Subject: Sealed servo for our drone's control surfaces

Hello,

We build fixed-wing drones and need a metal servo motor for ailerons, elevator and throttle. Our present servos let in water and wear loose. We expect to buy 1,500 a year.

A pushrod hangs on a 20 mm horn. The servo must hold 1.37 N m continuously and 6.37 N m in gusts, for up to a second. Unloaded it should turn at 400 degrees a second at 28 V, through a full circle, with no more than one degree of play at the horn.

The wing is thin: the servo may be 22 mm thick at most, and 72 mm long from shaft tip to connector tip. Please aim for 100 g. It bolts flat to our bracket by four M3 screws in one plane, 48 mm apart across the servo and 43.8 mm along it. Shaft and connector point out of opposite ends, parallel to the bracket.

Our horns have the standard 25-tooth spline, 5.9 mm across and 4 mm deep, and an M3 centre screw. The harness ends in a nine-way micro-D plug to MIL-DTL-83513, with M2 jackscrews 14.35 mm apart. It brings 23 to 33 V, fused at 5 A, and CANopen.

The servo sits in rain and wash-down, so IP67, in air from -30 to +45 degrees C.

We can pay up to 700 euros each, and no more than 15,000 euros for tooling at the start.

As we understand it, you are a typical precision drive maker. You have sheet metal work, plastic moulding, machining, grinding, printing and gear cutting from module 0.3 upward, and outside suppliers for castings, forgings, rubber, heat treatment, plating, electronics and catalogue parts.

Kind regards,
Head of airframe purchasing

---

**What the pushrod does to the shaft**

1. On a 20 mm horn, 1.37 N m is 69 N in the pushrod and 6.37 N m is 319 N. Since the output turns a full circle, that force can come from any side. There is no stop pin, so the firmware sets the limits. The brief asks for no holding without power, so motor current holds the load and there is no brake.

**Motor, gears and boards in a thin wing**

2. The case is 40 wide, between the bracket's screws, and 20 thick. A brushless motor 16 across and 22 long stands parallel to the output shaft, with 1.95 mm of wall in front and behind. The boards stand beside it, under the output shaft, and the gears lie across the top of both. The same stack of boards between motor and connector would add about 11.4 mm, from the encoder chip's top to the plugs' ends. That makes 77.1 mm, over the 72 allowed, and takes the angle chip away from the output shaft's end.

3. The case is a stack of gear cap, middle body and connector cap. Each cap carries two mounting lugs, which puts the holes at 48 x 43.8. On the gear cap they lie 4.6 from the end, on the connector cap 3.1. All three pieces are milled from 6061-T6. Die casting would need three dies, which would probably pass the 15,000 euros, and the bearing seats would still need machining.

**341 to 1 with module 0.3**

4. The motor is wound for 10.5 mN m an ampere and 7.4 ohm, and gives 39 mN m at stall. A worm drive at an efficiency of 0.4 and the same ratio would need 6.37 / (341 x 0.4) = 47 mN m, so it loses to spur gears.

5. Five spur meshes give 35/9 x 46/9 x 36/11 x 30/11 x 25/13 = 341.2. Four would be simpler. But dropping even the smallest step leaves 177 : 1, and at 0.75 efficiency that needs 48 mN m. The output gear can't grow to make up for it: at 13.2 across it runs 0.15 from the gear room's wall.

6. At an estimated efficiency of 0.70, peak torque takes 6.37 / (341.2 x 0.70) = 26.7 mN m, or about 2.7 A with the motor's own drag and warm magnets. Each servo's current limit is trimmed to peak torque, and is never over 3 A. The fuse depends on that limit: 33 V / 7.4 ohm is 4.5 A at room temperature, but about 4.5 / 0.8 = 5.6 A at -30 degrees C.

7. Modules rise from 0.3 to 0.5 toward the output, where the tooth force at peak is 6.37 N m / 6.25 mm = 1,019 N. The last three meshes share the gear room's height as faces of 3.3, 5.8 and 7.4 mm, so that their flanks bear alike. All gears are 16MnCr5, case hardened.

8. Each compound gear's wheel is pressed over its pinion's own teeth, ground down there to a step. In one piece, the third and fourth gears would leave a hob no room to run out: the third pinion works right up to its wheel, which lies only 0.2 above the fourth wheel. The teeth carry the torque, and the press centres the wheel.

**Bearings for a side load near the tip**

9. The output runs in two 6 x 10 x 6 needle bearings, 20.6 apart between centres. The upper one sees up to 319 x 27.7/20.6 + 1,125 x 7.4/20.6 = about 830 N, against a static rating of 1,220 N. Ball bearings that fit the same seat would see at least twice their rating. A thrust washer under the gear takes a push, and a shim and snap ring under a web in the body take a pull.

10. The first gear turns at about 6,000 rpm, so it gets two flanged ball bearings. The other three are slow and run in six turned bronze bushes, which also serves the price.

11. The first gear's upper bearing and the third gear's lower bush have to sit halfway up the gear room. A bridge on two dowels carries them. Two more dowels line up the gear cap with the body. In each piece, dowel holes and bearing seats are cut in one set-up.

**Water, cold and heat**

12. Each cap has a spigot with a 0.6 mm O-ring, squeezed to 0.46. The case screws stand outside these rings in blind holes. A 6 x 1 O-ring of low-temperature NBR seals the shaft, on a nickel-plated land. The connector's flange squeezes a silicone gasket from 2.0 to 1.6 mm and stops on two solid bosses, whose threads are blind.

13. One thermal pad leads the controller's heat into the body. A second leads the MOSFETs' heat into a pillar on the connector cap. Grooves round the front corners add cooling surface. They end below the gear room's floor, so they don't thin its wall.

**Sensing and leads**

14. A magnet on the output's inner end faces a 14-bit angle chip over a 0.9 mm gap, so position is read after the gears.

15. Six leads run from the connector to a keyed plug, with a slack loop so that the cap can be held beside the body. Three phase leads and five Hall leads run from the motor to two more plugs. No lead crosses a moving joint.

**How the pieces are made**

- Case pieces and bridge: milled; the case is anodised.
- Pinion shafts: turned, hobbed, case hardened, with journals and seats ground.
- Wheels: turned, broached, hobbed, case hardened, ground flat.
- Motor pinion: turned, drilled, broached, hobbed, case hardened.
- Output shaft: as the pinion shafts. Its spline has a pitch of 5.9/25 = 0.236 module, finer than any hob here, so it is milled tooth space by tooth space.
- Bushes, magnet carrier, standoffs and locking posts: turned.
- Gasket: compression moulded in one small mould.
- Boards: etched and populated by a supplier.
- Bought: motor, bearings, thrust washer, shim, snap ring, magnet, connector, seals, dowels, screws, pads, plugs.

**Assembly and service**

1. Press the lower bearings, bushes and dowels into the body, then size the bushes.
2. Bond the pinion to the motor, slide the motor in from below and screw it to the deck.
3. Lay in the first and second gears, then the bridge.
4. Fit thrust washer and output shaft, with shim and snap ring from below.
5. Add the fourth gear, then the third, whose wheel lies over it. Grease the meshes.
6. Bond in the magnet carrier. Lower the gear cap over a sleeve that keeps the spline off the seal.
7. Fit both boards and plug in the motor.
8. Build up the connector cap, plug in its leads and close it.
9. Leak test, trim the current limit, set zero, and measure speed and play.

Four screws open either end, for the gears or for the boards. The output shaft comes out only after the third and fourth gears, the boards, the magnet carrier and the snap ring.

**Check against the brief**

- Thickness 22 mm: met, 20.
- Length 72 mm: met, 65.7.
- Mass 100 g: missed. Case 53, motor 20, output 12, other gears 15 and the rest 15 make about 115 g. Solid shafts and wide gears cost the excess, and the flanks allow no narrower ones. Question for the buyer: are 15 g over acceptable?
- Harness: met, with a nine-way micro-D socket and M2 posts 14.35 apart.
- Horn: to be tested. With the spline's tip 4.0 above the boss, a horn exactly 4 deep would touch it. The tip stands 4.3 above, which leaves 0.3 of running clearance to try.
- Bracket: the hole pattern is met. A 5.5 mm screw head leaves 4 - 2.75 = 1.25 for the lug's root fillet. A radius of 1.6 would reach 0.35 under the head and keep it from seating flat, so the radius is 1.0; seating is to be tested. A 7 mm washer doesn't fit.
- Full circle: met.
- 1.37 N m continuous: to be tested. It takes about 0.6 A and heats the winding by an estimated 2.4 W.
- 6.37 N m for a second: to be tested, and the flanks inspected for dents and pits. With faces of 3.0, 5.3 and 6.7 mm the last three meshes would see an estimated 2,440 MPa, against a static limit of about 2,400. Theirs are a tenth wider, for 2,440 / √1.1 = 2,326 MPa, but 3% is little reserve on an estimate. Before release, the stress must be worked out with the shafts' tilt and bending. Poor lubrication would use the whole 3 A.
- 400 degrees a second: to be tested. The bare motor's 24,800 rpm gives 436; drag should leave about 414.
- One degree of play: missed on some servos as first built. The estimate is 0.89, with a scatter of 0.17 at three sigma. Each servo is measured, and about 3 in 100 will need a gear changed. The close backlash that this takes will also make a few run tight, and these too must have a gear changed. How far play grows with wear is to be tested.
- 5 A fuse: met with the present winding and its 3 A limit; to be checked again with the new winding and its limit.
- 23 to 33 V: missed at the low end. At 23 V a winding 50 K warm passes only 23 / (7.4 x 1.2) = 2.6 A, just short of the 2.7 A for peak torque. The motor needs fewer turns of thicker wire, and a phase plug and current amplifier for the 3 x 3 / 2.6 = 3.5 A that it then draws with poor lubrication. The number of turns and a current limit under the fuse are to be worked out, and peak torque tried at 23 V with the winding warm. A 50 V aircraft surge is not covered.
- CANopen: to be tested.
- IP67 and -30 to +45 degrees C: to be tested. The power board's heat path is the doubtful point in hot air, so the MOSFETs' temperature has to be worked out first.
- Price and tooling: not costed; suppliers' quotes and our own machining hours are still to be added up. Milled cases, bronze bushes and catalogue bearings serve them. The motor's winding is special and must be agreed with its supplier.

I have yet to put the new winding with its phase plug and current amplifier into the model below, and I won't release it without them, nor before the buyer has answered on mass.

design.py (build123d, millimetres) builds the pieces and their assembly, and ends with product, the parts list, where each made piece names the folder of its shop programs. Its other words: bodies: what moves as one, the first standing still; joins: how the copies of a body hold; joints: a tree, each at 0 in the pose drawn; flexible: thin and springy; couples: gears, screws, belts and cables; cables: drawn only; order: each copy with the way it comes from, and how far; show: about six seconds of the product at work; stands: false if it is held, hung or bolted down; mounted: what a wall, door or bench holds; carries: the load of its use; yearly: how many are made in a year; spec: the ratings, loads, sizes and flows of such a product; drives: what moves each axis; tools: tool points with their payload; tolerances: datums, sizes and fits that matter, by piece. Part 1 of 2:

FILE: design.py
"""Sealed flat UAV servo: 28 V, CAN, 6.37 N m at stall, one output axis that turns a full circle."""
from collections import namedtuple
from functools import partial
from math import acos, atan2, copysign, cos, degrees, isclose, pi, radians, sin, sqrt, tan

from build123d import *


# ---- Case. Every H_ size is a height above the case's bottom face.
CASE_W, CASE_T, CASE_R = 40, 20, 2
H_BODY, H_CAP, H_TOP = 9.5, 43.5, 51.5
EDGE, SEAM_EDGE, LEAD_IN = 0.3, 0.1, 0.3
LUG_SPAN, LUG_H, LUG_T, LUG_R, LUG_ROOT_R = 54.8, 6.2, 2.6, 2, 1  # the root clears a 5.5 screw head
LUG_PITCH, LUG_ROWS, LUG_HOLE = 48, 43.8, 3.2  # for M3 screws
TOP_LUG_H = H_TOP - LUG_ROWS  # the gear cap's lugs are taller, which keeps the two rows of holes that far apart
PAD_W, PAD_H, PAD_END, PAD_R, PAD_EDGE = 14.5, 1, -13, 3.5, 0.4
BOSS_D, BOSS_H, BOSS_BORE, TICK_DEPTH, TICKS = 12.2, 0.5, 6.2, 0.2, 4
H_PAD = H_TOP + PAD_H
H_BOSS = H_PAD + BOSS_H
GROOVES, GROOVE_W, GROOVE_PITCH, H_GROOVE = 7, 1.2, 2.2, 15.8
GROOVE_DEPTH, GROOVE_CORNER_DEPTH, GROOVE_CORNER_R, GROOVE_KNEE, GROOVE_END = 0.5, 1.3, 1.2, 16.3, 9.2
GROOVE_REACH = {1: 7, -1: 6}  # along the front face, on the shaft's side and on the motor's
GROOVE_RUN_OUT_R = 4  # the disc cutter's radius
SCREW_X, SCREW_Y, HEAD_SEAT_D, HEAD_SEAT_DEPTH = 17.8, 7.9, 3.2, 1.5
CASE_SCREWS = [(sx * SCREW_X, sy * SCREW_Y) for sx, sy in ((1, 1), (-1, 1), (-1, -1), (1, -1))]
CAP_SCREW_L, BASE_SCREW_L = 10, 12

Thread = namedtuple("Thread", "d pitch clear")
M16, M2, M3 = Thread(1.6, 0.35, 1.8), Thread(2, 0.4, 2.2), Thread(3, 0.5, 3.4)
CAP_TAP, BASE_TAP, LEDGE_TAP, BRIDGE_TAP = 4.2, 4.7, 3.7, 4.2  # thread depths in the body

# ---- Each cap has a spigot that seals in the body's mouth, and the connector cap is located by it
MOUTH_W, MOUTH_T, MOUTH_R, MOUTH_DEPTH = 38.3, 18.3, 8.5, 2.3
SPIGOT_H, SPIGOT_PLAY, SPIGOT_WALL = 2.1, 0.03, 1.25
RING_CORD, RING_GLAND, RING_GROOVE_W, RING_GROOVE_AT = 0.6, 0.46, 0.9, 0.4
# Two dowels hold the gear cap's seats in line with the body's. The upper mouth slants in at their corners, and its spigot has more play
CAP_DOWELS, CAP_SPIGOT_PLAY = [(side * 15.2, side * -8.15) for side in (1, -1)], 0.05
SLANT, SLANT_END_R, SLANT_KNEE_R, SLANT_POCKET_R = 20, 6.75, 5, 2.2

# The pinion is shifted outward and the wheel as far inward; the pinion's addendum is in modules, and each gear is thinned by the backlash.
Mesh = namedtuple("Mesh", "module pinion wheel pressure_angle shift addendum backlash")
MESHES = [Mesh(0.3, 9, 35, 20, 0.45, 0.9, 0.03), Mesh(0.3, 9, 46, 20, 0.45, 0.9, 0.03), Mesh(0.3, 11, 36, 25, 0.3, 0.95, 0.025),
          Mesh(0.4, 11, 30, 25, 0.3, 0.95, 0.013), Mesh(0.5, 13, 25, 25, 0.3, 0.95, 0.01)]
ROOT_ROUND, SEAT_ADDENDUM = 0.35, 0.6  # in modules; the second is that of the stub teeth that carry a wheel
FLANK_PLAY, ROOT_PLAY = 0.03, 0.05  # of a wheel's toothed hole on the stub teeth
LIGHT_PRESS, PRESS, BOND = 0.01, 0.02, 0.03  # interferences and glue gap, on the diameter
RUN = 0.01  # a ground journal's play
GEAR_EDGE, JOURNAL_R = 0.1, 0.2
# What the compound gears turn in: flanged ball bearings for the fast first one, bronze bushes for the others
Bearing = namedtuple("Bearing", "bore d width inner_d outer_bore flange_d flange_t")
Sleeve = namedtuple("Sleeve", "bore seat_d length flange_d")
FIRST_BEARING, SHIELD_DEPTH, FLANGE_T = Bearing(2, 6, 2.3, 3.1, 4.9, 7.5, 0.6), 0.2, 0.3
SECOND_BUSH, THIRD_BUSH = Sleeve(2, 3.5, 1.6, 4.4), Sleeve(2.5, 3.7, 2.3, 4.8)
FOURTH_LOWER_BUSH, FOURTH_UPPER_BUSH = Sleeve(3.5, 4.7, 4.2, 5.6), Sleeve(3.5, 4.7, 2.5, 5.6)
# Each compound gear is a wheel on a solid pinion shaft: heights of its wheel, teeth, shoulders and ends, and its journals' size
Stack = namedtuple("Stack", "wheel pinion shoulders ends journal")
STACKS = {1: Stack((28.55, 29.75), (28.45, 34.65), (28.45, 34.65), (26.2, 37), FIRST_BEARING.bore),
          2: Stack((32.6, 34.2), (32.45, 48.25), (32.45, 48.25), (30.4, 50.5), SECOND_BUSH.bore - RUN),
          3: Stack((44.85, 48.15), (38.05, 48.25), (38.05, 48.25), (35.1, 51.2), THIRD_BUSH.bore - RUN),
          4: Stack((38.82, 44.65), (31.25, 44.65), (31.25, 48.25), (26.4, 51.4), FOURTH_LOWER_BUSH.bore - RUN)}
NECK_D = 4.7  # of the fourth shaft, where the third wheel passes
H_MOTOR_PINION, MOTOR_PINION_L = 27.6, 2.4


def centres(mesh):
    return mesh.module * (mesh.pinion + mesh.wheel) / 2


def next_axis(axis, mesh, y, side=-1):
    """The axis that lies one centre distance to the left (or with side 1 to the right), at y."""
    return axis[0] + side * sqrt(centres(mesh) ** 2 - (y - axis[1]) ** 2), y


def bearing_to(a, b):
    return degrees(atan2(b[1] - a[1], b[0] - a[0]))


def polar(r, angle, about=(0, 0)):
    return about[0] + r * cos(radians(angle)), about[1] + r * sin(radians(angle))


OUTPUT = (12.4, 0)
FOURTH = next_axis(OUTPUT, MESHES[4], 1.4)
THIRD = next_axis(FOURTH, MESHES[3], 2.1)
SECOND = next_axis(THIRD, MESHES[2], -0.3)
FIRST = next_axis(SECOND, MESHES[1], -3.5, side=1)
MOTOR = next_axis(FIRST, MESHES[0], 0)

# ---- Output shaft: the standard 25-tooth servo spline, with M3 for the horn's screw
SPLINE_D, SPLINE_ROOT_D, SPLINE_TEETH, SPLINE_L, SPLINE_EDGE, H_TIP = 5.9, 5.3, 25, 4.2, 0.4, 57.3
HORN_TAP, HORN_SINK_D = 5.5, 3.4
# Below the boss
SHAFT_D, SHOULDER_R, H_LAND, H_OUTPUT_GEAR, H_SHAFT_END, SHAFT_BORE, SHAFT_BORE_L = 6, 0.4, 52.45, (31.15, 38.62), 21.9, 3.5, 15
NEEDLE_D, NEEDLE_W, H_LOWER_NEEDLE, H_UPPER_NEEDLE = 10, 6, 24.5, 45.1  # drawn-cup needle bearings HK0606
NEEDLE_SEAT_D = NEEDLE_D - PRESS  # R6, as for such cups in light alloy
RACEWAY_BAND = [-0.002, 0.006]  # j6, as for a shaft that swings to and fro in them
Washer = namedtuple("Washer", "bore d t")
THRUST_WASHER, SHIM, H_WASHER, WASHER_PLAY, END_PLAY = Washer(8, 12, 0.5), Washer(6.1, 8, 0.2), 30.6, 0.2, 0.05
SNAP_RING, SNAP_GAP, SNAP_GROOVE_W, SNAP_ROOM_D, WEB_BORE = Washer(5.7, 7.9, 0.7), 1, 0.8, 8.4, 6.5  # the ring's bore is its groove's
# The seal's gland is open to the needle bearing, whose cup closes it. The land under the seal is ground small by its nickel.
SEAL_CORD, SEAL_GROOVE_D, SEAL_GROOVE_W, NICKEL = 1, 7.75, 1.2, 0.01
H_SEAL, LAND_D = H_UPPER_NEEDLE + NEEDLE_W, SHAFT_D - 2 * NICKEL
CARRIER_D, CARRIER_L, CARRIER_STUD, MAGNET_D, MAGNET_H, MAGNET_SEAT_D = 6.4, 2.1, 3, 5, 1.5, 5.1

# ---- Gear room. Its floor lies above the cooling grooves; only the first wheel's well and the motor screws go down to the deck.
H_DECK, H_GEAR_FLOOR, H_SHELF, H_ROOF, SHELF_END, ROOF_END, POCKET_R = 27.8, 30.9, 32.1, 48.6, -9, 6.5, 2.5
WELL_D, MOTOR_SCREW_SEAT_D = 11.1, 3.8
SEAT_RUN_ON, DRILL_RUN_ON, REAM_STOCK, SEAT_EDGE = 0.1, 0.5, 0.2, 0.2
# The bridge carries the first gear's upper bearing and the third gear's lower bush, on two piers with a screw and a dowel each
H_BRIDGE, BRIDGE_T, BRIDGE_LEFT, BRIDGE_Y, BRIDGE_R = 35.3, 2.4, -8.2, 8.9, 3
BRIDGE_BAY, BRIDGE_KNEE = [(-1.2, -1.6), (-1.2, 4.3)], 3  # the corners round the fourth pinion; the y where the left edge turns in
FRONT_PIER, REAR_PIER, PIER_W, PIER_Y, PIER_R = 1.4, -5, 6.6, 5.3, 1.2  # their left faces, width, and inner face
FRONT_PIER_Y, FRONT_PIER_END, FRONT_PIER_FOOT = 4.5, 7.2, 10.5  # the front pier stands further in, and widens round the output gear to the wall
PIER_HOLES_Y, PIER_SCREW_AT, PIER_DOWEL_AT = 7.1, 1.6, 4.8
BRIDGE_SCREWS, DOWELS = ([(FRONT_PIER + x, -PIER_HOLES_Y), (REAR_PIER + x, PIER_HOLES_Y)] for x in (PIER_SCREW_AT, PIER_DOWEL_AT))
DOWEL_D, DOWEL_L, DOWEL_SLIP_D, CAP_DOWEL_SLIP_D = 2, 5, 2.02, 2.01  # the dowels are m6
CAP_DOWEL_DEPTH, DOWEL_DEPTH = 2.6, 3.2  # in the body; the bridge's holes end in a step, which keeps its dowels out of the gears
H_BRIDGE_TOP = H_BRIDGE + BRIDGE_T
FIRST_SEAT_D, FIRST_SEAT_L = FIRST_BEARING.d - LIGHT_PRESS, FIRST_BEARING.width - FIRST_BEARING.flange_t  # N7
CAP_BUSHES = [(SECOND, SECOND_BUSH), (THIRD, THIRD_BUSH), (FOURTH, FOURTH_UPPER_BUSH)]

# ---- Motor
MOTOR_D, MOTOR_L, MOTOR_BORE, MOTOR_RELIEF_D, H_MOTOR, H_PINION_ROOM = 16, 22, 16.1, 16.2, 26, 30.3
MOTOR_PILOT_D, MOTOR_PILOT_H, MOTOR_SHAFT_D, MOTOR_SHAFT_L, MOTOR_PCD, MOTOR_TAP = 5, 1, 1.5, 4, 11, 3
MOTOR_FLAT, PINION_PILOT_D = 0.6, 1.2  # from the axis to the shaft's flat; the hole that the broach enters
ROTOR_D, ROTOR_L, ROTOR_GAP, ROTOR_TOP, ROTOR_PLAY = 6.4, 14, 0.2, -3.5, 0.03
MOTOR_SCREW_ANGLES = (55, -125)
MOTOR_SCREWS = [polar(MOTOR_PCD / 2, angle, MOTOR) for angle in MOTOR_SCREW_ANGLES]
OUTLET_REACH, OUTLET_Y, OUTLET_H, H_OUTLET = 8.4, (-1.3, 4.9), 1.6, 5.2

# ---- Electronics bay and boards
BAY_LEFT, BAY_RIGHT, BAY_Y, BAY_R = -0.9, 18.6, 8.6, 7
LEDGE_Y, FRONT_LEDGE_X, REAR_LEDGE_X, PEDESTAL_CORNER = 3.9, 3.4, 11.3, (8, -1.6)
H_LEDGE, H_PEDESTAL, H_BAY = 18, 19.7, 23.6
H_SHIM = H_BAY - END_PLAY - SHIM.t  # the shim is chosen at assembly for 0.1 of end play in all
H_SNAP = H_SHIM - SNAP_RING.t
BOARD_T, BOARD_GAP, BOARD_HOLES = 1, 0.3, [(1.5, -6), (13.2, 5.5)]
STANDOFF_AF, STANDOFF_L, STANDOFF_STUD, STANDOFF_TAP, STANDOFF_RELIEF = 3, 4, 3, 2.6, (1.15, 0.8)
H_CONTROL = H_LEDGE - BOARD_T
H_POWER = H_CONTROL - STANDOFF_L - BOARD_T
CONTROLLER_AT, CONTROLLER_W, CONTROLLER_H, ENCODER_W, ENCODER_H, HEAT_PAD_T = (5, 1.6), 5, 0.55, 3, 0.9, 1.5
# A pillar on the connector cap's rear wall takes the power board's heat through a second pad, under the MOSFETs
PILLAR_X, PILLAR_Y, PILLAR_W, PILLAR_R, POWER_PAD_L, PAD_SQUEEZE = 9.9, 3.4, 3, 0.5, 4, 0.35
H_PILLAR = H_POWER - HEAT_PAD_T + PAD_SQUEEZE
STACKER_AT, STACKER_L, STACKER_W, STACKER_H, STACKER_TONGUE = (9, -5.3), 7.2, 3.8, 2.2, (5.8, 1.6, 1.2)
Socket = namedtuple("Socket", "ways pitch at turn")  # they hang under the power board, mouth down, with their solder tails toward `turn`
SUPPLY_SOCKET, PHASE_SOCKET, HALL_SOCKET = Socket(6, 1.2, (7.7, -6.1), -90), Socket(3, 1.5, (5.3, 4.5), -90), Socket(5, 1, (5.2, -1.15), 0)
SOCKET_L, SOCKET_H, SOCKET_WALL, SOCKET_FLOOR, PLUG_H, KEY_W = 3, 3.6, 0.6, 0.8, 3.7, 0.6
H_PLUG = H_POWER - SOCKET_FLOOR - PLUG_H

# ---- Connector: nine-way micro-D socket, MIL-DTL-83513
CONNECTOR_Y, POST_PITCH, CONTACT_PITCH, CONTACT_ROWS, CONTACT_D = -4, 14.35, 1.27, 1.1, 0.8
PLATE_W, PLATE_T, PLATE_H, PLATE_R = 19.6, 7.6, 2.3, 1.2
SHELL_W, SHELL_T, SHELL_H, SHELL_R, SHELL_WALL, SHELL_SLANT = 9.7, 5.9, 4.5, 2, 0.6, 10
BACK_W, BACK_T, BACK_H, CUP_H = 9.4, 4.8, 3.6, 1
GASKET_W, GASKET_T, GASKET_R, GASKET_FREE, GASKET_GAP, GASKET_EDGE = 20.2, 8.2, 1.6, 2, 1.6, 0.7
POST_D, POST_H, POST_SLOT_W, POST_SLOT_DEPTH = 3.7, 4.1, 0.5, 0.7
POST_STUD, POST_RUN_OUT, POST_TAP, PLATE_HOLE = 5.2, 1.2, 2.5, 2.3
STOP_W, STOP_L, STOP_TAP = 3.2, 4.8, 3.5  # the cap's two bosses inside the gasket, which the flange is clamped on
POSTS = [(side * POST_PITCH / 2, CONNECTOR_Y) for side in (-1, 1)]
POST_SLOT_ANGLES = (77, -28)
H_FLOOR, H_PLINTH, PLINTH_X, PLINTH_Y, WINDOW_PLAY, WINDOW_R = 1.5, 3.4, 8.9, -0.4, 0.2, 1.6
CASE_Z = GASKET_GAP + PLATE_H + SHELL_H  # the case's bottom face above the connector's tip


# ======== Sketches
def outline(corners):
    """A polygon through (x, y, corner radius)."""
    with BuildSketch() as sketch:
        Polygon(*[c[:2] for c in corners], align=None)
        for x, y, r in corners:
            if r:
                fillet(sketch.vertices().sort_by_distance((x, y, 0))[0], r)
    return sketch.sketch


def mouth(inset=0):
    """The body's lower mouth, or an outline so far inside it."""
    with BuildSketch() as sketch:
        RectangleRounded(MOUTH_W - 2 * inset, MOUTH_T - 2 * inset, MOUTH_R - inset)
    return sketch.sketch


def slant_y(x, inset=0):
    """Where the upper mouth's slanting wall lies at x, at the front right."""
    return (x - MOUTH_W / 2 + SLANT_END_R) * tan(radians(SLANT)) - (SLANT_END_R - inset) / cos(radians(SLANT))


def slanted_corners(inset=0, side=1):
    """The upper mouth's knee and end at the front right (1) or the rear left (-1), counter-clockwise."""
    x, y = MOUTH_W / 2 - inset, MOUTH_T / 2 - inset
    knee = x - (y + slant_y(x, inset)) / tan(radians(SLANT))
    return [(side * knee, side * -y, SLANT_KNEE_R - inset), (side * x, side * slant_y(x, inset), SLANT_END_R - inset)]


def upper_mouth(inset=0, hand=1):
    """The mouth of the gear room, or an outline so far inside it; with hand -1 as it lies when turned over."""
    x, y, r = MOUTH_W / 2 - inset, MOUTH_T / 2 - inset, MOUTH_R - inset
    corners = [(-x, -y, r), *slanted_corners(inset), (x, y, r), *slanted_corners(inset, -1)]
    return outline([(hand * a, b, c) for a, b, c in corners][::hand])


def cap_plan():
    """The case's section with a lug at each end of the mounting face."""
    x, y, tip, lug = CASE_W / 2, CASE_T / 2, LUG_SPAN / 2, CASE_T / 2 - LUG_T
    right = [(x, -y, CASE_R), (x, lug, LUG_ROOT_R), (tip, lug, 0), (tip, y, 0)]
    return outline(right + [(-a, b, r) for a, b, r in reversed(right)])


def case_plan():
    with BuildSketch() as sketch:
        RectangleRounded(CASE_W, CASE_T, CASE_R)
    return sketch.sketch


def pad_plan():
    with BuildSketch() as sketch:
        add(outline([(PAD_END, -PAD_W / 2, PAD_R), (OUTPUT[0], -PAD_W / 2, 0), (OUTPUT[0], PAD_W / 2, 0), (PAD_END, PAD_W / 2, PAD_R)]))
        with Locations(OUTPUT):
            Circle(PAD_W / 2)
    return sketch.sketch


def roof_plan():
    """The gear cap's room for the third wheel, beside the output's bearing."""
    x, y, r = MOUTH_W / 2 - SPIGOT_WALL, MOUTH_T / 2 - SPIGOT_WALL, MOUTH_R - SPIGOT_WALL
    return outline([(-x, -y, r), (ROOF_END, -y, POCKET_R), (ROOF_END, y, POCKET_R), *slanted_corners(SPIGOT_WALL, -1)])


def output_room_corners():
    """Counter-clockwise past the bridge's front pier, round the output gear, and on to the rear pier's face."""
    x, y, rear = MOUTH_W / 2, MOUTH_T / 2, REAR_PIER + PIER_W
    return [(FRONT_PIER, -y, POCKET_R), (FRONT_PIER, -FRONT_PIER_Y, PIER_R), (FRONT_PIER_END, -FRONT_PIER_Y, PIER_R),
            (FRONT_PIER_FOOT, slant_y(FRONT_PIER_FOOT), POCKET_R), slanted_corners()[1], (x, y, MOUTH_R), (rear, y, POCKET_R), (rear, PIER_Y, PIER_R)]


def shelf_plan():
    """The gear room under the bridge."""
    return outline([(-MOUTH_W / 2, -MOUTH_T / 2, MOUTH_R), *output_room_corners(), (REAR_PIER, PIER_Y, PIER_R),
                    (REAR_PIER, -slant_y(-REAR_PIER), SLANT_POCKET_R), slanted_corners(side=-1)[1]])


def gear_floor_plan():
    """The same, without the shelf over the motor that holds the second gear's bush."""
    return outline([(SHELF_END, -MOUTH_T / 2, POCKET_R), *output_room_corners(), (SHELF_END, PIER_Y, POCKET_R)])


def bridge_plan():
    front, rear = FRONT_PIER + PIER_W, REAR_PIER + PIER_W
    return outline([(BRIDGE_LEFT, -BRIDGE_Y, BRIDGE_R), (front, -BRIDGE_Y, PIER_R), (front, -PIER_Y, PIER_R), *[(*at, POCKET_R) for at in BRIDGE_BAY],
                    (rear, PIER_Y, PIER_R), (rear, BRIDGE_Y, PIER_R), (REAR_PIER, BRIDGE_Y, PIER_R), (BRIDGE_LEFT, BRIDGE_KNEE, BRIDGE_R)])


def round_pillar(room):
    """A room of the connector cap, less the pillar."""
    with BuildSketch() as sketch:
        add(room)
        with Locations((PILLAR_X, PILLAR_Y)):
            RectangleRounded(PILLAR_W, CASE_T / 2, PILLAR_R, align=(Align.CENTER, Align.MIN), mode=Mode.SUBTRACT)
        for side in (-1, 1):
            fillet(sketch.vertices().sort_by_distance((PILLAR_X + side * PILLAR_W / 2, MOUTH_T / 2 - SPIGOT_WALL, 0))[0], WINDOW_R)
    return sketch.sketch


def floor_plan():
    """The connector cap's floor, round the plinth that takes the posts."""
    x, y, r = MOUTH_W / 2 - SPIGOT_WALL, MOUTH_T / 2 - SPIGOT_WALL, MOUTH_R - SPIGOT_WALL
    right = [(PLINTH_X, PLINTH_Y, WINDOW_R), (PLINTH_X, -y, WINDOW_R), (x, -y, r), (x, y, r)]
    return round_pillar(outline(right + [(-a, b, c) for a, b, c in reversed(right)]))


def bay_plan(inset=0):
    left, right, y = BAY_LEFT + inset, BAY_RIGHT - inset, BAY_Y - inset
    return outline([(left, -y, POCKET_R - inset), (right, -y, BAY_R - inset), (right, y, BAY_R - inset), (left, y, POCKET_R - inset)])


def chip_room_plan():
    """The bay above the control board, between its two ledges."""
    r = POCKET_R
    return outline([(BAY_LEFT, -LEDGE_Y, r), (FRONT_LEDGE_X, -LEDGE_Y, 1.5), (FRONT_LEDGE_X, -BAY_Y, r), (BAY_RIGHT, -BAY_Y, BAY_R),
                    (BAY_RIGHT, LEDGE_Y, r), (REAR_LEDGE_X, LEDGE_Y, 1.5), (REAR_LEDGE_X, BAY_Y, r), (BAY_LEFT, BAY_Y, r)])


def magnet_room_plan():
    """The top of the bay, beside the pedestal that cools the controller."""
    (x, y), r = PEDESTAL_CORNER, POCKET_R
    return outline([(FRONT_LEDGE_X, -BAY_Y, r), (BAY_RIGHT, -BAY_Y, BAY_R), (BAY_RIGHT, LEDGE_Y, r), (x, LEDGE_Y, r), (x, y, 1), (FRONT_LEDGE_X, y, r)])


def groove_plan(side):
    """One cooling groove, round the front corner on that side, with a round run-out at each end."""
    r = GROOVE_RUN_OUT_R
    beyond = r - sqrt(r ** 2 - (r - GROOVE_DEPTH) ** 2)
    start, end = CASE_W / 2 - GROOVE_REACH[side] - beyond, GROOVE_END + beyond
    x, y = CASE_W / 2 - GROOVE_DEPTH, GROOVE_DEPTH - CASE_T / 2
    corners = [(start, y - 3 * r, 0), (x + 3 * r, y - 3 * r, 0), (x + 3 * r, end, 0), (x, end, r),
               (x, GROOVE_CORNER_DEPTH - CASE_T / 2, GROOVE_CORNER_R), (GROOVE_KNEE, y, GROOVE_CORNER_R), (start, y, r)]
    return outline([(side * a, b, c) for a, b, c in corners][::side])


def window_plan(play):
    with BuildSketch() as sketch:
        RectangleRounded(BACK_W + play, BACK_T + play, WINDOW_R)
    return sketch.sketch


def stop_plan(at):
    with BuildSketch() as sketch:
        with Locations(at):
            SlotOverall(STOP_L, STOP_W, rotation=90)
    return sketch.sketch


def shell_plan(inset=0):
    """The connector's D, wide side to the front."""
    r, y, slant = SHELL_R - inset, SHELL_T / 2 - inset, radians(SHELL_SLANT)
    wide = SHELL_W / 2 - inset - r + r / tan(pi / 4 - slant / 2)
    narrow = wide - 2 * y * tan(slant)
    return outline([(-wide, -y, r), (wide, -y, r), (narrow, y, r), (-narrow, y, r)])


def contact(n):
    """Where contact 1 to 9 lies in the connector."""
    return ((n - 3) * CONTACT_PITCH, -CONTACT_ROWS / 2) if n <= 5 else ((n - 7.5) * CONTACT_PITCH, CONTACT_ROWS / 2)


def half_section(points):
    """The face through (radius, z) that a turned piece is revolved from."""
    with BuildSketch(Plane.XZ) as sketch:
        Polygon(*points, align=None)
    return sketch.sketch


def tap_drill_depth(thread, depth):
    return depth + 1.6 * thread.pitch


def tapped_hole(thread, depth):
    """A blind thread from z = 0 downward, with the tap drill's run-on and point."""
    core, end = (thread.d - thread.pitch) / 2, tap_drill_depth(thread, depth)
    with BuildPart() as hole:
        revolve(half_section([(0, 0), (thread.d / 2, 0), (thread.d / 2, -depth), (core, -depth), (core, -end), (0, -end - core * tan(radians(20)))]), Axis.Z)
    return hole.part


def drilled_for(d):
    """The stock drill that goes before a reamer."""
    return round(d - REAM_STOCK, 1)


def seat(d, depth, floor=None):
    """A round seat from z = 0 downward with its lead-in; a reamed one is drilled on to `floor`."""
    r, drilled = d / 2, drilled_for(d) / 2
    bottom = [(drilled, -depth), (drilled, -floor), (0, -floor)] if floor else [(0, -depth)]
    with BuildPart() as hole:
        revolve(half_section([(0, 0), (r + SEAT_EDGE, 0), (r, -SEAT_EDGE), (r, -depth), *bottom]), Axis.Z)
    return hole.part


def reamed_seat(d, length):
    """The seat for a bush, bearing or dowel that goes in so far."""
    return seat(d, length + SEAT_RUN_ON, length + SEAT_RUN_ON + DRILL_RUN_ON)


def teeth(mesh, count, shift, tip, flank_play=0, root_play=0):
    """An involute gear's outline out to radius `tip`, with a tooth on +x."""
    module, alpha, pitch = mesh.module, radians(mesh.pressure_angle), mesh.module * count / 2
    base, root = pitch * cos(alpha), pitch - module * (1.25 - shift) + root_play
    neck = root + ROOT_ROUND * module
    thickness = module * (pi / 2 + 2 * shift * tan(alpha)) - mesh.backlash + flank_play
    foot = base if base > neck + mesh.backlash else neck

    def half(r):
        roll = acos(min(1, base / r))
        return degrees(thickness / (2 * pitch) + tan(alpha) - alpha - tan(roll) + roll)

    with BuildLine() as tooth:
        for side in (-1, 1):
            ThreePointArc(*[polar(r, side * half(r)) for r in (foot, (foot + tip) / 2, tip)])
            if foot > neck:
                Line(polar(neck, side * half(foot)), polar(foot, side * half(foot)))
        ThreePointArc(polar(tip, -half(tip)), polar(tip, 0), polar(tip, half(tip)))
        ThreePointArc(polar(neck, half(foot)), polar(root, 180 / count), polar(neck, 360 / count - half(foot)))
    with BuildSketch() as sketch:
        add(Face(Wire([edge.rotate(Axis.Z, 360 * k / count) for k in range(count) for edge in tooth.edges()])))
    return sketch.sketch


def pinion_tip(mesh):
    return mesh.module * (mesh.pinion / 2 + mesh.shift + mesh.addendum)


def wheel_tip(mesh):
    return mesh.module * (mesh.wheel / 2 - mesh.shift + 1)


def stub_tip(mesh):
    """Radius to which a pinion's teeth are ground down where the wheel sits."""
    return mesh.module * (mesh.pinion / 2 + SEAT_ADDENDUM) + PRESS / 2


def pinion_teeth(mesh):
    return teeth(mesh, mesh.pinion, mesh.shift, pinion_tip(mesh))


def wheel_teeth(mesh):
    return teeth(mesh, mesh.wheel, -mesh.shift, wheel_tip(mesh))


def toothed_hole(mesh):
    """Tight on the stub teeth's ground tips only. Flanks and roots have play, which retaining compound fills."""
    return teeth(mesh, mesh.pinion, mesh.shift, stub_tip(mesh) - PRESS / 2, FLANK_PLAY, ROOT_PLAY)


def lifted(sketch, z):
    return sketch.moved(Location((0, 0, z)))


def from_above(z, *points):
    return [Location((x, y, z)) for x, y in points]


def from_below(z, *points):
    return [Location((x, y, z), (180, 0, 0)) for x, y in points]


ON_BASE, HANGING = (Align.CENTER, Align.CENTER, Align.MIN), (Align.CENTER, Align.CENTER, Align.MAX)


# ======== Case
def cap_blank(height, opening, play, lug_h=LUG_H):
    """What both caps share, outer end on z = 0: lugs, corner screw holes, and the spigot for that opening with its ring groove."""
    with BuildPart() as cap:
        extrude(cap_plan(), lug_h)
        chamfer(cap.edges().group_by(Axis.Z)[0], EDGE)
        with BuildSketch(Plane.XZ):
            with Locations((0, lug_h / 2)):
                RectangleRounded(LUG_SPAN, lug_h, LUG_R)
            with Locations((0, lug_h - LUG_H / 2)):
                with GridLocations(LUG_PITCH, 0, 2, 1):
                    Circle(LUG_HOLE / 2, mode=Mode.SUBTRACT)
        extrude(amount=CASE_T, both=True, mode=Mode.INTERSECT)
        extrude(lifted(case_plan(), lug_h), height - lug_h)
        extrude(lifted(opening(play), height), SPIGOT_H)
        chamfer(cap.edges().group_by(Axis.Z)[-1], LEAD_IN)
        with BuildSketch(Plane.XY.offset(height + RING_GROOVE_AT)):
            add(opening())
            add(opening(RING_GLAND), mode=Mode.SUBTRACT)
        extrude(amount=RING_GROOVE_W, mode=Mode.SUBTRACT)
        with Locations(*from_below(0, *CASE_SCREWS)):
            CounterBoreHole(M16.clear / 2, HEAD_SEAT_D / 2, HEAD_SEAT_DEPTH, height)
    return cap.part


def make_connector_cap():
    """Origin: the middle of the case's bottom face. The posts' threads are blind, so no water passes the gasket by them."""
    with BuildPart() as cap:
        add(cap_blank(H_BODY, mouth, SPIGOT_PLAY))
        extrude(lifted(mouth(SPIGOT_WALL), H_PILLAR), SPIGOT_H, mode=Mode.SUBTRACT)
        extrude(lifted(round_pillar(mouth(SPIGOT_WALL)), H_PLINTH), H_PILLAR - H_PLINTH, mode=Mode.SUBTRACT)
        with Locations((*MOTOR, H_PLINTH)):
            Cylinder(MOTOR_RELIEF_D / 2, H_BODY, align=ON_BASE, mode=Mode.SUBTRACT)
        extrude(lifted(floor_plan(), H_FLOOR), H_PLINTH - H_FLOOR, mode=Mode.SUBTRACT)
        with BuildSketch():
            with Locations((0, CONNECTOR_Y)):
                add(window_plan(WINDOW_PLAY))
        extrude(amount=H_PLINTH, mode=Mode.SUBTRACT)
        for at in POSTS:
            extrude(stop_plan(at), -GASKET_GAP)
        with Locations(*from_below(-GASKET_GAP, *POSTS)):
            add(tapped_hole(M2, STOP_TAP), mode=Mode.SUBTRACT)
    return cap.part


def make_gear_cap():
    """Origin: the middle of the face that lies on the body."""
    top, ceiling, roof, boss = (h - H_CAP for h in (H_TOP, H_UPPER_NEEDLE, H_ROOF, H_BOSS))
    with BuildPart() as cap:
        with Locations(Location((0, 0, top), (0, 180, 0))):
            add(cap_blank(top, partial(upper_mouth, hand=-1), CAP_SPIGOT_PLAY, TOP_LUG_H))
        extrude(lifted(pad_plan(), top), PAD_H)
        chamfer(cap.edges().group_by(Axis.Z)[-1], PAD_EDGE)
        with Locations((*OUTPUT, top + PAD_H)):
            Cylinder(BOSS_D / 2, BOSS_H, align=ON_BASE)
        chamfer(cap.edges().group_by(Axis.Z)[-1], EDGE)
        # gear room
        extrude(lifted(upper_mouth(SPIGOT_WALL), -SPIGOT_H), SPIGOT_H + ceiling, mode=Mode.SUBTRACT)
        extrude(lifted(roof_plan(), ceiling), roof - ceiling, mode=Mode.SUBTRACT)
        for axis, size in CAP_BUSHES:
            with Locations(*from_below(roof, axis)):
                add(reamed_seat(size.seat_d, size.length), mode=Mode.SUBTRACT)
        with Locations(*from_below(0, *CAP_DOWELS)):
            add(reamed_seat(CAP_DOWEL_SLIP_D, CAP_DOWEL_DEPTH), mode=Mode.SUBTRACT)
        # bearing seat, seal gland and shaft bore
        with Locations(*from_below(ceiling, OUTPUT)):
            add(seat(NEEDLE_SEAT_D, NEEDLE_W), mode=Mode.SUBTRACT)
            Cylinder(SEAL_GROOVE_D / 2, NEEDLE_W + SEAL_GROOVE_W, align=HANGING, mode=Mode.SUBTRACT)
            Cylinder(BOSS_BORE / 2, boss, align=HANGING, mode=Mode.SUBTRACT)
        # the ticks that the horn is set by
        for k in range(TICKS):
            with BuildSketch(Plane((*OUTPUT, boss), (0, 0, 1), (*polar(1, 360 * k / TICKS), 0))):
                RegularPolygon(TICK_DEPTH, 4)
            extrude(amount=BOSS_D / 2, mode=Mode.SUBTRACT)
    return cap.part


def make_middle_body():
    """Origin: the middle of the face that lies on the connector cap."""
    top, pier, shelf, floor, deck, motor, ledge = (h - H_BODY for h in (H_CAP, H_BRIDGE, H_SHELF, H_GEAR_FLOOR, H_DECK, H_MOTOR, H_LEDGE))
    with BuildPart() as body:
        extrude(case_plan(), top)
        extrude(lifted(upper_mouth(), pier), top - pier, mode=Mode.SUBTRACT)
        extrude(mouth(), MOUTH_DEPTH, mode=Mode.SUBTRACT)
        for end in (0, -1):
            chamfer(body.faces().sort_by(Axis.Z)[end].outer_wire().edges(), SEAM_EDGE)
            chamfer(body.faces().sort_by(Axis.Z)[end].inner_wires()[0].edges(), LEAD_IN)
        # gear room
        extrude(lifted(shelf_plan(), shelf), pier - shelf, mode=Mode.SUBTRACT)
        extrude(lifted(gear_floor_plan(), floor), shelf - floor, mode=Mode.SUBTRACT)
        for places, size, height in (([FIRST], WELL_D, H_DECK), (MOTOR_SCREWS, MOTOR_SCREW_SEAT_D, H_DECK), ([OUTPUT], THRUST_WASHER.d + WASHER_PLAY, H_WASHER)):
            with Locations(*from_above(shelf, *places)):
                Cylinder(size / 2, H_SHELF - height, align=HANGING, mode=Mode.SUBTRACT)
        # motor chamber and electronics bay
        with Locations(MOTOR):
            Cylinder(MOTOR_BORE / 2, motor, align=ON_BASE, mode=Mode.SUBTRACT)
        with Locations(*from_below(motor, MOTOR)):
            add(seat(MOTOR_PILOT_D, MOTOR_PILOT_H + SEAT_RUN_ON, H_PINION_ROOM - H_MOTOR), mode=Mode.SUBTRACT)
        with Locations(*from_below(MOUTH_DEPTH, MOTOR)):
            add(seat(MOTOR_BORE, MOUTH_DEPTH), mode=Mode.SUBTRACT)
        with Locations(*MOTOR_SCREWS):
            Cylinder(M16.clear / 2, deck, align=ON_BASE, mode=Mode.SUBTRACT)
        for plan, height in ((bay_plan(), H_LEDGE), (chip_room_plan(), H_PEDESTAL), (magnet_room_plan(), H_BAY)):
            extrude(plan, height - H_BODY, mode=Mode.SUBTRACT)
        # seats; a web under the output's bearing takes the pull on the shaft from its snap ring
        with Locations(OUTPUT):
            Cylinder(SNAP_ROOM_D / 2, H_BAY - H_BODY, align=ON_BASE, mode=Mode.SUBTRACT)
            Cylinder(WEB_BORE / 2, floor, align=ON_BASE, mode=Mode.SUBTRACT)
        with Locations((*OUTPUT, H_WASHER - H_BODY)):
            add(seat(NEEDLE_SEAT_D, H_WASHER - H_LOWER_NEEDLE), mode=Mode.SUBTRACT)
        for places, size, length in ((from_above(deck, FIRST), FIRST_SEAT_D, FIRST_SEAT_L), (from_above(shelf, SECOND), SECOND_BUSH.seat_d, SECOND_BUSH.length),
                                     (from_above(floor, FOURTH), FOURTH_LOWER_BUSH.seat_d, FOURTH_LOWER_BUSH.length),
                                     (from_above(pier, *DOWELS), DOWEL_D, DOWEL_DEPTH), (from_above(top, *CAP_DOWELS), DOWEL_D, CAP_DOWEL_DEPTH)):
            with Locations(*places):
                add(reamed_seat(size, length), mode=Mode.SUBTRACT)
        for places, thread, depth in ((from_above(top, *CASE_SCREWS), M16, CAP_TAP), (from_below(0, *CASE_SCREWS), M16, BASE_TAP),
                                      (from_below(ledge, *BOARD_HOLES), M16, LEDGE_TAP), (from_above(pier, *BRIDGE_SCREWS), M16, BRIDGE_TAP)):
            with Locations(*places):
                add(tapped_hole(thread, depth), mode=Mode.SUBTRACT)
        # cooling grooves
        for side in GROOVE_REACH:
            with BuildSketch(*[Plane.XY.offset(H_GROOVE - H_BODY + k * GROOVE_PITCH) for k in range(GROOVES)]):
                add(groove_plan(side))
            extrude(amount=GROOVE_W, mode=Mode.SUBTRACT)
    return body.part


def make_gear_bridge():
    """Origin: on the case's centre line, in the face that lies on the piers."""
    with BuildPart() as bridge:
        extrude(bridge_plan(), BRIDGE_T)
        for places, size in ((from_below(0, FIRST), FIRST_SEAT_D), (from_above(BRIDGE_T, THIRD), THIRD_BUSH.seat_d)):
            with Locations(*places):
                add(seat(size, BRIDGE_T), mode=Mode.SUBTRACT)
        with Locations(*from_below(0, *DOWELS)):
            add(seat(DOWEL_SLIP_D, DOWEL_L - DOWEL_DEPTH + SEAT_RUN_ON, BRIDGE_T), mode=Mode.SUBTRACT)
        with Locations(*BRIDGE_SCREWS):
            Hole(M16.clear / 2)
    return bridge.part


# ======== Drive
def output_profile():
    """The output shaft's outside, (radius, z) from its inner end up."""
    shaft, land, gear, spline, (under, over) = SHAFT_D / 2, LAND_D / 2, wheel_tip(MESHES[4]), SPLINE_D / 2, H_OUTPUT_GEAR
    points = [(shaft - LEAD_IN, H_SHAFT_END), (shaft, H_SHAFT_END + LEAD_IN), (shaft, under), (gear, under), (gear, over), (shaft, over), (shaft, H_SEAL),
              (land, H_SEAL), (land, H_LAND - GEAR_EDGE), (spline, H_LAND), (spline, H_TIP - SPLINE_EDGE), (spline - SPLINE_EDGE, H_TIP)]
    return [(r, h - H_SHAFT_END) for r, h in points]


def make_output_gear_shaft():
    """Origin: the inner end, which is drilled for lightness and for the magnet carrier's stud. The needles run on the shaft itself."""
    tip, vee, bore = H_TIP - H_SHAFT_END, SPLINE_D - SPLINE_ROOT_D, SHAFT_BORE / 2
    under, over = (h - H_SHAFT_END for h in H_OUTPUT_GEAR)
    with BuildPart() as shaft:
        revolve(half_section([(0, 0), *output_profile(), (0, tip)]), Axis.Z)
        with Locations((0, 0, under)):
            Cylinder(CASE_T / 2, over - under, align=ON_BASE, mode=Mode.SUBTRACT)
        extrude(lifted(wheel_teeth(MESHES[4]), under), over - under)
        roots = shaft.edges().filter_by(GeomType.CIRCLE).filter_by(lambda e: e.is_closed)
        fillet(roots.filter_by_position(Axis.Z, under - EDGE, over + EDGE), SHOULDER_R)
        with BuildSketch(Plane.XY.offset(tip)):
            with PolarLocations(SPLINE_ROOT_D / 2, SPLINE_TEETH):
                Polygon((0, 0), (vee, -vee), (vee, vee), align=None)
        extrude(amount=-SPLINE_L, mode=Mode.SUBTRACT)
        with Locations((0, 0, tip)):
            add(tapped_hole(M3, HORN_TAP), mode=Mode.SUBTRACT)
            CounterSinkHole(M3.d / 2, HORN_SINK_D / 2, HORN_TAP, 90)
        with Locations((0, 0, H_SNAP - H_SHAFT_END)):
            add(ring(SNAP_RING.bore, SNAP_RING.d, SNAP_GROOVE_W), mode=Mode.SUBTRACT)
        revolve(half_section([(0, 0), (bore + SEAT_EDGE, 0), (bore, SEAT_EDGE), (bore, SHAFT_BORE_L), (0, SHAFT_BORE_L + bore * tan(radians(20)))]), Axis.Z, mode=Mode.SUBTRACT)
    return shaft.part


def wheel(n):
    """The wheel of compound gear n; its toothed hole is pressed over the pinion's stub teeth."""
    low, high = STACKS[n].wheel
    with BuildPart() as gear:
        extrude(wheel_teeth(MESHES[n - 1]), high - low)
        extrude(toothed_hole(MESHES[n]), high - low, mode=Mode.SUBTRACT)
    return gear.part


def stub(n):
    """(z of the free end, z of the step) of the stub teeth on shaft n; the wheel stops against the step."""
    (wheel_low, wheel_high), (low, high) = STACKS[n].wheel, STACKS[n].pinion
    free, step = (low, wheel_high) if wheel_low - low < high - wheel_high else (high, wheel_low)
    return free - low, step - low


def stub_profile(n):
    """(radius, z) along the stub teeth's tips, from their lead-in to the step."""
    r, (free, step) = stub_tip(MESHES[n]), stub(n)
    return [(r - LEAD_IN / 2, free), (r, free + copysign(LEAD_IN, step - free)), (r, step)]


def journals(n):
    """(z at the shoulder, z at the end) of the lower and the upper journal of shaft n."""
    stack = STACKS[n]
    return [(shoulder - stack.pinion[0], end - stack.pinion[0]) for shoulder, end in zip(stack.shoulders, stack.ends)]


def journal_root(n):
    """The first shaft's shoulders bear on ball bearings' inner rings, which leave room for the tool's nose only."""
    return GEAR_EDGE if n == 1 else JOURNAL_R


def pinion_shaft(n):
    """The pinion of compound gear n, cut on its shaft. Origin: the lower end of its teeth."""
    stack, beyond, (free, step) = STACKS[n], pinion_tip(MESHES[n]) + 1, stub(n)
    width = stack.pinion[1] - stack.pinion[0]
    with BuildPart() as shaft:
        extrude(pinion_teeth(MESHES[n]), width)
        revolve(half_section([*stub_profile(n), (beyond, step), (beyond, free)]), Axis.Z, mode=Mode.SUBTRACT)
        if stack.shoulders[1] > stack.pinion[1]:
            with Locations((0, 0, width)):
                Cylinder(NECK_D / 2, stack.shoulders[1] - stack.pinion[1], align=ON_BASE)
        for shoulder, end in journals(n):
            with BuildSketch(Plane.XY.offset(shoulder)):
                Circle(stack.journal / 2)
            extrude(amount=end - shoulder)
        rims = shaft.edges().filter_by(GeomType.CIRCLE).filter_by(lambda e: e.is_closed and isclose(e.radius, stack.journal / 2)).sort_by(Axis.Z)
        fillet(rims[1:-1], journal_root(n))
        ends = shaft.edges().group_by(Axis.Z)
        chamfer(ends[0] + ends[-1], LEAD_IN)
    return shaft.part


def bore_section(d, length):
    """A bush's bore; the chamfer at its flange clears the journal's root."""
    r = d / 2
    return half_section([(0, 0), (r + JOURNAL_R, 0), (r, JOURNAL_R), (r, length - GEAR_EDGE), (r + GEAR_EDGE, length), (0, length)])


def flatted_hole():
    with BuildSketch() as sketch:
        Circle((MOTOR_SHAFT_D + BOND) / 2)
        with Locations((MOTOR_FLAT + BOND / 2, 0)):
            Rectangle(MOTOR_SHAFT_D, MOTOR_SHAFT_D, align=(Align.MIN, Align.CENTER), mode=Mode.SUBTRACT)
    return sketch.sketch


def make_motor_pinion():
    """It slides over the shaft's flat, which drives it, and is bonded there; no press force goes through the motor."""
    mouth_r = MOTOR_SHAFT_D / 2 + GEAR_EDGE
    with BuildPart() as gear:
        extrude(pinion_teeth(MESHES[0]), MOTOR_PINION_L)
        for end, way in ((0, 1), (MOTOR_PINION_L, -1)):
            revolve(half_section([(0, end), (mouth_r, end), (0, end + way * mouth_r)][::way]), Axis.Z, mode=Mode.SUBTRACT)
        extrude(flatted_hole(), MOTOR_PINION_L, mode=Mode.SUBTRACT)
    return gear.part


def make_first_wheel():
    return wheel(1)


def make_first_pinion_shaft():
    return pinion_shaft(1)


def make_second_wheel():
    return wheel(2)


def make_second_pinion_shaft():
    return pinion_shaft(2)


def make_third_wheel():
    return wheel(3)


def make_third_pinion_shaft():
    return pinion_shaft(3)


def make_fourth_wheel():
    return wheel(4)


def make_fourth_pinion_shaft():
    return pinion_shaft(4)


def sleeve_profile(size):
    """The outside of a flanged sleeve, from the flange's face to the end that goes in first."""
    r, end = (size.seat_d + PRESS) / 2, FLANGE_T + size.length
    return [(size.flange_d / 2, 0), (size.flange_d / 2, FLANGE_T), (r, FLANGE_T), (r, end - LEAD_IN), (r - LEAD_IN / 2, end)]


def sleeve(size):
    with BuildPart() as part:
        revolve(half_section([(0, 0), *sleeve_profile(size), (0, FLANGE_T + size.length)]), Axis.Z)
        revolve(bore_section(size.bore, FLANGE_T + size.length), Axis.Z, mode=Mode.SUBTRACT)
    return part.part


def make_second_bush():
    return sleeve(SECOND_BUSH)


def make_third_bush():
    return sleeve(THIRD_BUSH)


def make_fourth_lower_bush():
    return sleeve(FOURTH_LOWER_BUSH)


def make_fourth_upper_bush():
    return sleeve(FOURTH_UPPER_BUSH)


def make_magnet_carrier():
    """Origin: the magnet's face. Its stud is bonded into the output shaft; it carries nothing but the magnet."""
    with BuildPart() as carrier:
        Cylinder(CARRIER_D / 2, CARRIER_L, align=ON_BASE)
        Cylinder((SHAFT_BORE - BOND) / 2, CARRIER_L + CARRIER_STUD, align=ON_BASE)
        chamfer(carrier.edges().group_by(Axis.Z)[-1], LEAD_IN)
        Cylinder(MAGNET_SEAT_D / 2, MAGNET_H, align=ON_BASE, mode=Mode.SUBTRACT)
    return carrier.part


# ======== Fittings and boards
def stud_profile(thread, length, relief):
    """A threaded stud from its shoulder at z = 0 upward."""
    r, neck, lead = thread.d / 2, relief[0] / 2, (thread.d - relief[0]) / 2
    return [(neck, 0), (neck, relief[1]), (r, relief[1]), (r, length - lead), (neck, length)]


def make_standoff():
    """Origin: the shoulder that clamps the control board."""
    with BuildPart() as standoff:
        with BuildSketch():
            RegularPolygon(STANDOFF_AF / 2, 6, major_radius=False)
        extrude(amount=-STANDOFF_L)
        revolve(half_section([(0, 0), *stud_profile(M16, STANDOFF_STUD, STANDOFF_RELIEF), (0, STANDOFF_STUD)]), Axis.Z)
        with Locations(*from_below(-STANDOFF_L, (0, 0))):
            add(tapped_hole(M16, STANDOFF_TAP), mode=Mode.SUBTRACT)
    return standoff.part


def make_locking_post():
    """Origin: the face that clamps the connector's flange. M2 for the plug's jackscrew."""
    with BuildPart() as post:
        Cylinder(M2.d / 2, POST_STUD, align=ON_BASE)
        chamfer(post.edges().group_by(Axis.Z)[-1], LEAD_IN)
        Cylinder(POST_D / 2, POST_H, align=HANGING)
        chamfer(post.edges().group_by(Axis.Z)[0], SEAM_EDGE)
        with Locations(*from_below(-POST_H, (0, 0))):
            add(tapped_hole(M2, POST_TAP), mode=Mode.SUBTRACT)
            Box(2 * POST_D, POST_SLOT_W, POST_SLOT_DEPTH, align=HANGING, mode=Mode.SUBTRACT)
    return post.part

def make_gasket():
    """At its free thickness, about its middle plane. It lies round the connector's back and the cap's two bosses."""
    with BuildPart() as gasket:
        with BuildSketch():
            RectangleRounded(GASKET_W, GASKET_T, GASKET_R)
        extrude(amount=GASKET_FREE / 2, both=True)
        rims = gasket.edges().group_by(Axis.Z)
        fillet(rims[0] + rims[-1], GASKET_EDGE)
        with BuildSketch():
            add(window_plan(WINDOW_PLAY))
            with GridLocations(POST_PITCH, 0, 2, 1):
                add(stop_plan((0, 0)))
        extrude(amount=GASKET_FREE, both=True, mode=Mode.SUBTRACT)
    return gasket.part


def bare_board():
    """Origin: on the case's centre line, in the board's underside."""
    with BuildPart() as board:
        extrude(bay_plan(BOARD_GAP), BOARD_T)
        with Locations(*BOARD_HOLES):
            Hole(M16.clear / 2)
    return board.part


def make_control_board():
    return bare_board()


def make_power_board():
    return bare_board()


# ======== Bought parts
def make_motor_stator():
    """Origin: the middle of the mounting face."""
    with BuildPart() as motor:
        Cylinder(MOTOR_D / 2, MOTOR_L, align=HANGING)
        chamfer(motor.edges().filter_by(GeomType.CIRCLE), LEAD_IN)
        Cylinder((MOTOR_PILOT_D - PRESS) / 2, MOTOR_PILOT_H, align=ON_BASE)
        chamfer(motor.edges().group_by(Axis.Z)[-1], LEAD_IN)
        with Locations((0, OUTLET_Y[0], H_OUTLET - H_MOTOR)):
            Box(OUTLET_REACH, OUTLET_Y[1] - OUTLET_Y[0], OUTLET_H, align=(Align.MIN, Align.MIN, Align.CENTER))
        with Locations((0, 0, ROTOR_TOP + ROTOR_GAP)):
            Cylinder(ROTOR_D / 2 + ROTOR_GAP, ROTOR_L + 2 * ROTOR_GAP, align=HANGING, mode=Mode.SUBTRACT)
        Hole((MOTOR_SHAFT_D + ROTOR_PLAY) / 2)
        with Locations(*[polar(MOTOR_PCD / 2, angle) for angle in MOTOR_SCREW_ANGLES]):
            Hole(M16.d / 2, MOTOR_TAP)
    return motor.part


def make_motor_rotor():
    with BuildPart() as rotor:
        with Locations((0, 0, MOTOR_SHAFT_L)):
            Cylinder(MOTOR_SHAFT_D / 2, MOTOR_SHAFT_L + MOTOR_L - LEAD_IN, align=HANGING)
        chamfer(rotor.edges().filter_by(GeomType.CIRCLE), SEAT_EDGE)
        with Locations((MOTOR_FLAT, 0, MOTOR_SHAFT_L)):
            Box(MOTOR_SHAFT_D, MOTOR_SHAFT_D, MOTOR_PINION_L, align=(Align.MIN, Align.CENTER, Align.MAX), mode=Mode.SUBTRACT)
        with Locations((0, 0, ROTOR_TOP)):
            Cylinder(ROTOR_D / 2, ROTOR_L, align=HANGING)
    return rotor.part


def ring(bore, d, width, edge=0):
    with BuildPart() as part:
        Cylinder(d / 2, width, align=ON_BASE)
        Hole(bore / 2)
        if edge:
            chamfer(part.edges().filter_by(GeomType.CIRCLE), edge)
    return part.part


def make_inner_ring(size):
    return ring(size.bore, size.inner_d, size.width, 0.15)


def make_outer_ring(size):
    """Origin: the flanged face. With its balls and shields, which lie a little below the ring's faces."""
    with BuildPart() as part:
        add(ring(size.outer_bore, size.d, size.width, 0.1))
        add(ring(size.d - 0.5, size.flange_d, size.flange_t))
        with Locations((0, 0, SHIELD_DEPTH)):
            add(ring(size.inner_d + 0.1, (size.outer_bore + size.d) / 2, size.width - 2 * SHIELD_DEPTH))
    return part.part


def make_needle_bearing():
    """The drawn cup with its needles, whose inner circle is its bore."""
    with BuildPart() as part:
        Cylinder(NEEDLE_D / 2, NEEDLE_W, align=ON_BASE)
        fillet(part.edges().filter_by(GeomType.CIRCLE), 0.4)
        Hole((SHAFT_D + RUN) / 2)
    return part.part


def make_snap_ring():
    with BuildPart() as part:
        add(ring(*SNAP_RING))
        Box(SNAP_RING.d, SNAP_GAP, SNAP_RING.t, align=(Align.MAX, Align.CENTER, Align.MIN), mode=Mode.SUBTRACT)
    return part.part


def make_dowel():
    with BuildPart() as dowel:
        Cylinder(DOWEL_D / 2, DOWEL_L, align=ON_BASE)
        chamfer(dowel.edges().filter_by(GeomType.CIRCLE), SEAT_EDGE)
    return dowel.part


def make_magnet():
    with BuildPart() as magnet:
        Cylinder(MAGNET_D / 2, MAGNET_H, align=ON_BASE)
        chamfer(magnet.edges().filter_by(GeomType.CIRCLE), 0.15)
    return magnet.part


def make_shaft_seal():
    with BuildPart() as seal:
        Torus((SHAFT_D + SEAL_GROOVE_D) / 4, SEAL_CORD / 2)
    return seal.part


def make_case_seal(opening):
    """An O-ring as it lies round the spigot in that opening."""
    path = opening(RING_GLAND / 2).wire()
    with BuildPart() as seal:
        with BuildSketch(Plane(path @ 0, z_dir=path % 0)):
            Circle(RING_CORD / 2)
        sweep(path=path)
    return seal.part


def make_case_screw(length):
    """ISO 14579 M1.6: head 3 x 1.6 with a six-lobed socket."""
    with BuildPart() as screw:
        Cylinder(1.5, 1.6, align=ON_BASE)
        fillet(screw.edges().group_by(Axis.Z)[-1], 0.2)
        Cylinder(M16.d / 2, length, align=HANGING)
        chamfer(screw.edges().group_by(Axis.Z)[0], 0.2)
        with BuildSketch(Plane.XY.offset(1.6)):
            Circle(0.87)
            with PolarLocations(0.95, 6):
                Circle(0.32, mode=Mode.SUBTRACT)
        extrude(amount=-0.9, mode=Mode.SUBTRACT)
    return screw.part


def make_pan_screw(thread, length):
    """ISO 7045, with a cross recess."""
    d = thread.d
    with BuildPart() as screw:
        Cylinder(d, 0.8 * d, align=ON_BASE)
        fillet(screw.edges().group_by(Axis.Z)[-1], 0.4 * d)
        Cylinder(d / 2, length, align=HANGING)
        chamfer(screw.edges().group_by(Axis.Z)[0], 0.12 * d)
        with BuildSketch(Plane.XY.offset(0.8 * d)):
            Rectangle(d, d / 4)
            Rectangle(d / 4, d)
        extrude(amount=-d / 2, mode=Mode.SUBTRACT)
    return screw.part


def make_connector():
    """Origin: the middle of the flange's sealing face."""
    contacts = [contact(n) for n in range(1, 10)]
    with BuildPart() as socket:
        with BuildSketch():
            RectangleRounded(PLATE_W, PLATE_T, PLATE_R)
        extrude(amount=-PLATE_H)
        chamfer(socket.edges().filter_by(Plane.XY), SEAM_EDGE)
        with GridLocations(POST_PITCH, 0, 2, 1):
            Hole(PLATE_HOLE / 2)
        extrude(lifted(shell_plan(), -PLATE_H), -SHELL_H)
        fillet(socket.edges().group_by(Axis.Z)[0], EDGE)
        extrude(lifted(shell_plan(SHELL_WALL), -PLATE_H), -SHELL_H, mode=Mode.SUBTRACT)
        extrude(window_plan(0), BACK_H)
        chamfer(socket.edges().group_by(Axis.Z)[-1], LEAD_IN)
        with BuildSketch(Plane.XY.offset(-PLATE_H)):
            with Locations(*contacts):
                Circle(CONTACT_D / 2)
                Circle(CONTACT_D / 2 - 0.12, mode=Mode.SUBTRACT)
        extrude(amount=1.2 - SHELL_H)
        with Locations(*from_above(BACK_H, *contacts)):
            Cylinder(CONTACT_D / 2, CUP_H, align=ON_BASE)
    return socket.part


def make_square(width, height):
    """A chip's package, or the thermal pad."""
    with BuildPart() as part:
        Box(width, width, height, align=ON_BASE)
    return part.part


def make_power_thermal_pad():
    with BuildPart() as part:
        Box(PILLAR_W, POWER_PAD_L, HEAT_PAD_T, align=(Align.CENTER, Align.MIN, Align.MIN))
    return part.part


def make_stacking_socket():
    with BuildPart() as part:
        Box(STACKER_L, STACKER_W, STACKER_H, align=ON_BASE)
        with Locations((0, 0, STACKER_H)):
            Box(*STACKER_TONGUE, align=HANGING, mode=Mode.SUBTRACT)
    return part.part


def make_stacking_header():
    with BuildPart() as part:
        Box(STACKER_L, STACKER_W, STANDOFF_L - STACKER_H, align=HANGING)
        with Locations((0, 0, STACKER_H - STANDOFF_L)):
            Box(*STACKER_TONGUE, align=HANGING)
        chamfer(part.edges().group_by(Axis.Z)[0], LEAD_IN)
    return part.part


def make_plug(size, grip=2 * PRESS):
    """It hangs under z = 0 with its ways along y and its leads downward; a rib on one side keys it."""
    depth = SOCKET_L - 2 * SOCKET_WALL
    with BuildPart() as plug:
        with BuildSketch(Plane.XY.offset(-SOCKET_FLOOR)):
            Rectangle(depth, size.ways * size.pitch + grip)
            with Locations((-depth / 2, 0)):
                Rectangle(KEY_W, KEY_W)
        extrude(amount=-PLUG_H)
    return plug.part


def make_socket(size):
    with BuildPart() as socket:
        Box(SOCKET_L, size.ways * size.pitch + 2 * SOCKET_WALL, SOCKET_H, align=HANGING)
        add(make_plug(size, 0), mode=Mode.SUBTRACT)
    return socket.part


# ======== Places and leads
def point(at, height):
    return [at[0], at[1], CASE_Z + height]


def place(at, height, turn=0):
    return Location(tuple(point(at, height)), (0, 0, turn))


def inverted(at, height):
    return Location(tuple(point(at, height)), (180, 0, 0))


CENTRE = (0, 0)
AXES = [MOTOR, FIRST, SECOND, THIRD, FOURTH, OUTPUT]


def gear_turn(n):
    """The angle at which gear n (0 the motor's pinion, 5 the output) has its teeth in the next one's gaps."""
    if n == len(MESHES):
        return 0
    toward = bearing_to(AXES[n + 1], AXES[n])
    passed = (toward - gear_turn(n + 1)) * MESHES[n].wheel / 360 % 1
    return toward + 180 - (0.5 - passed) * 360 / MESHES[n].pinion


def way_place(size, way):
    """Where way 1, 2, ... of a socket lies, counted from the front or from the left."""
    return polar((way - (size.ways + 1) / 2) * size.pitch, size.turn + 90, size.at)


def lead(d, colour, *stations):
    return {"d": d, "finish": f"{colour} plastic", "through": [["frame", at, way] for at, way in stations]}


def cup(pin):
    return point((contact(pin)[0], contact(pin)[1] + CONNECTOR_Y), BACK_H + CUP_H - GASKET_GAP)


def connector_lead(pin, way, colour):
    """From a solder cup along the lower cap, back in a slack loop, and up into the supply plug."""
    (x, y, z), end = cup(pin), way_place(SUPPLY_SOCKET, way)
    rise, row = BEND_R + -way % 3 * POWER_LEAD_D, end[1] + (-1 if way > 3 else 1) * POWER_LEAD_D / 2
    level = H_PLUG - rise
    return lead(POWER_LEAD_D, colour, ([x, y, z], UP), ([x + BEND_R, y, z + BEND_R], RIGHT), (point((LOOP_X, row + 2 * LOOP_R), level), RIGHT),
                (point((LOOP_X + LOOP_R, row + LOOP_R), level), FRONT), (point((end[0] + rise, row), level), LEFT), (point(end, H_PLUG), UP))


def motor_lead(y, size, way, d, colour):
    """From the motor's outlet along the lower cap, and up into its plug."""
    end = way_place(size, way)
    return lead(d, colour, (point((MOTOR[0] + OUTLET_REACH, y), H_OUTLET), RIGHT), (point((end[0] - (H_PLUG - H_OUTLET), y), H_OUTLET), RIGHT), (point(end, H_PLUG), UP))


def put(*copies, way, travel=30):
    return {"put": list(copies), "from": way, "travel": travel}


def numbered(name, count):
    return [f"{name}-{k + 1}" for k in range(count)]


def thread(size, male, start, end):
    return {"male": male, "d": size.d, "pitch": size.pitch, "from": start, "to": end}


def banded(size, *features, **more):
    """The drawing's band for these round features."""
    return {"general": "ISO 2768-mK", "features": [{"at": at, "size": size, **more} for at in features]}
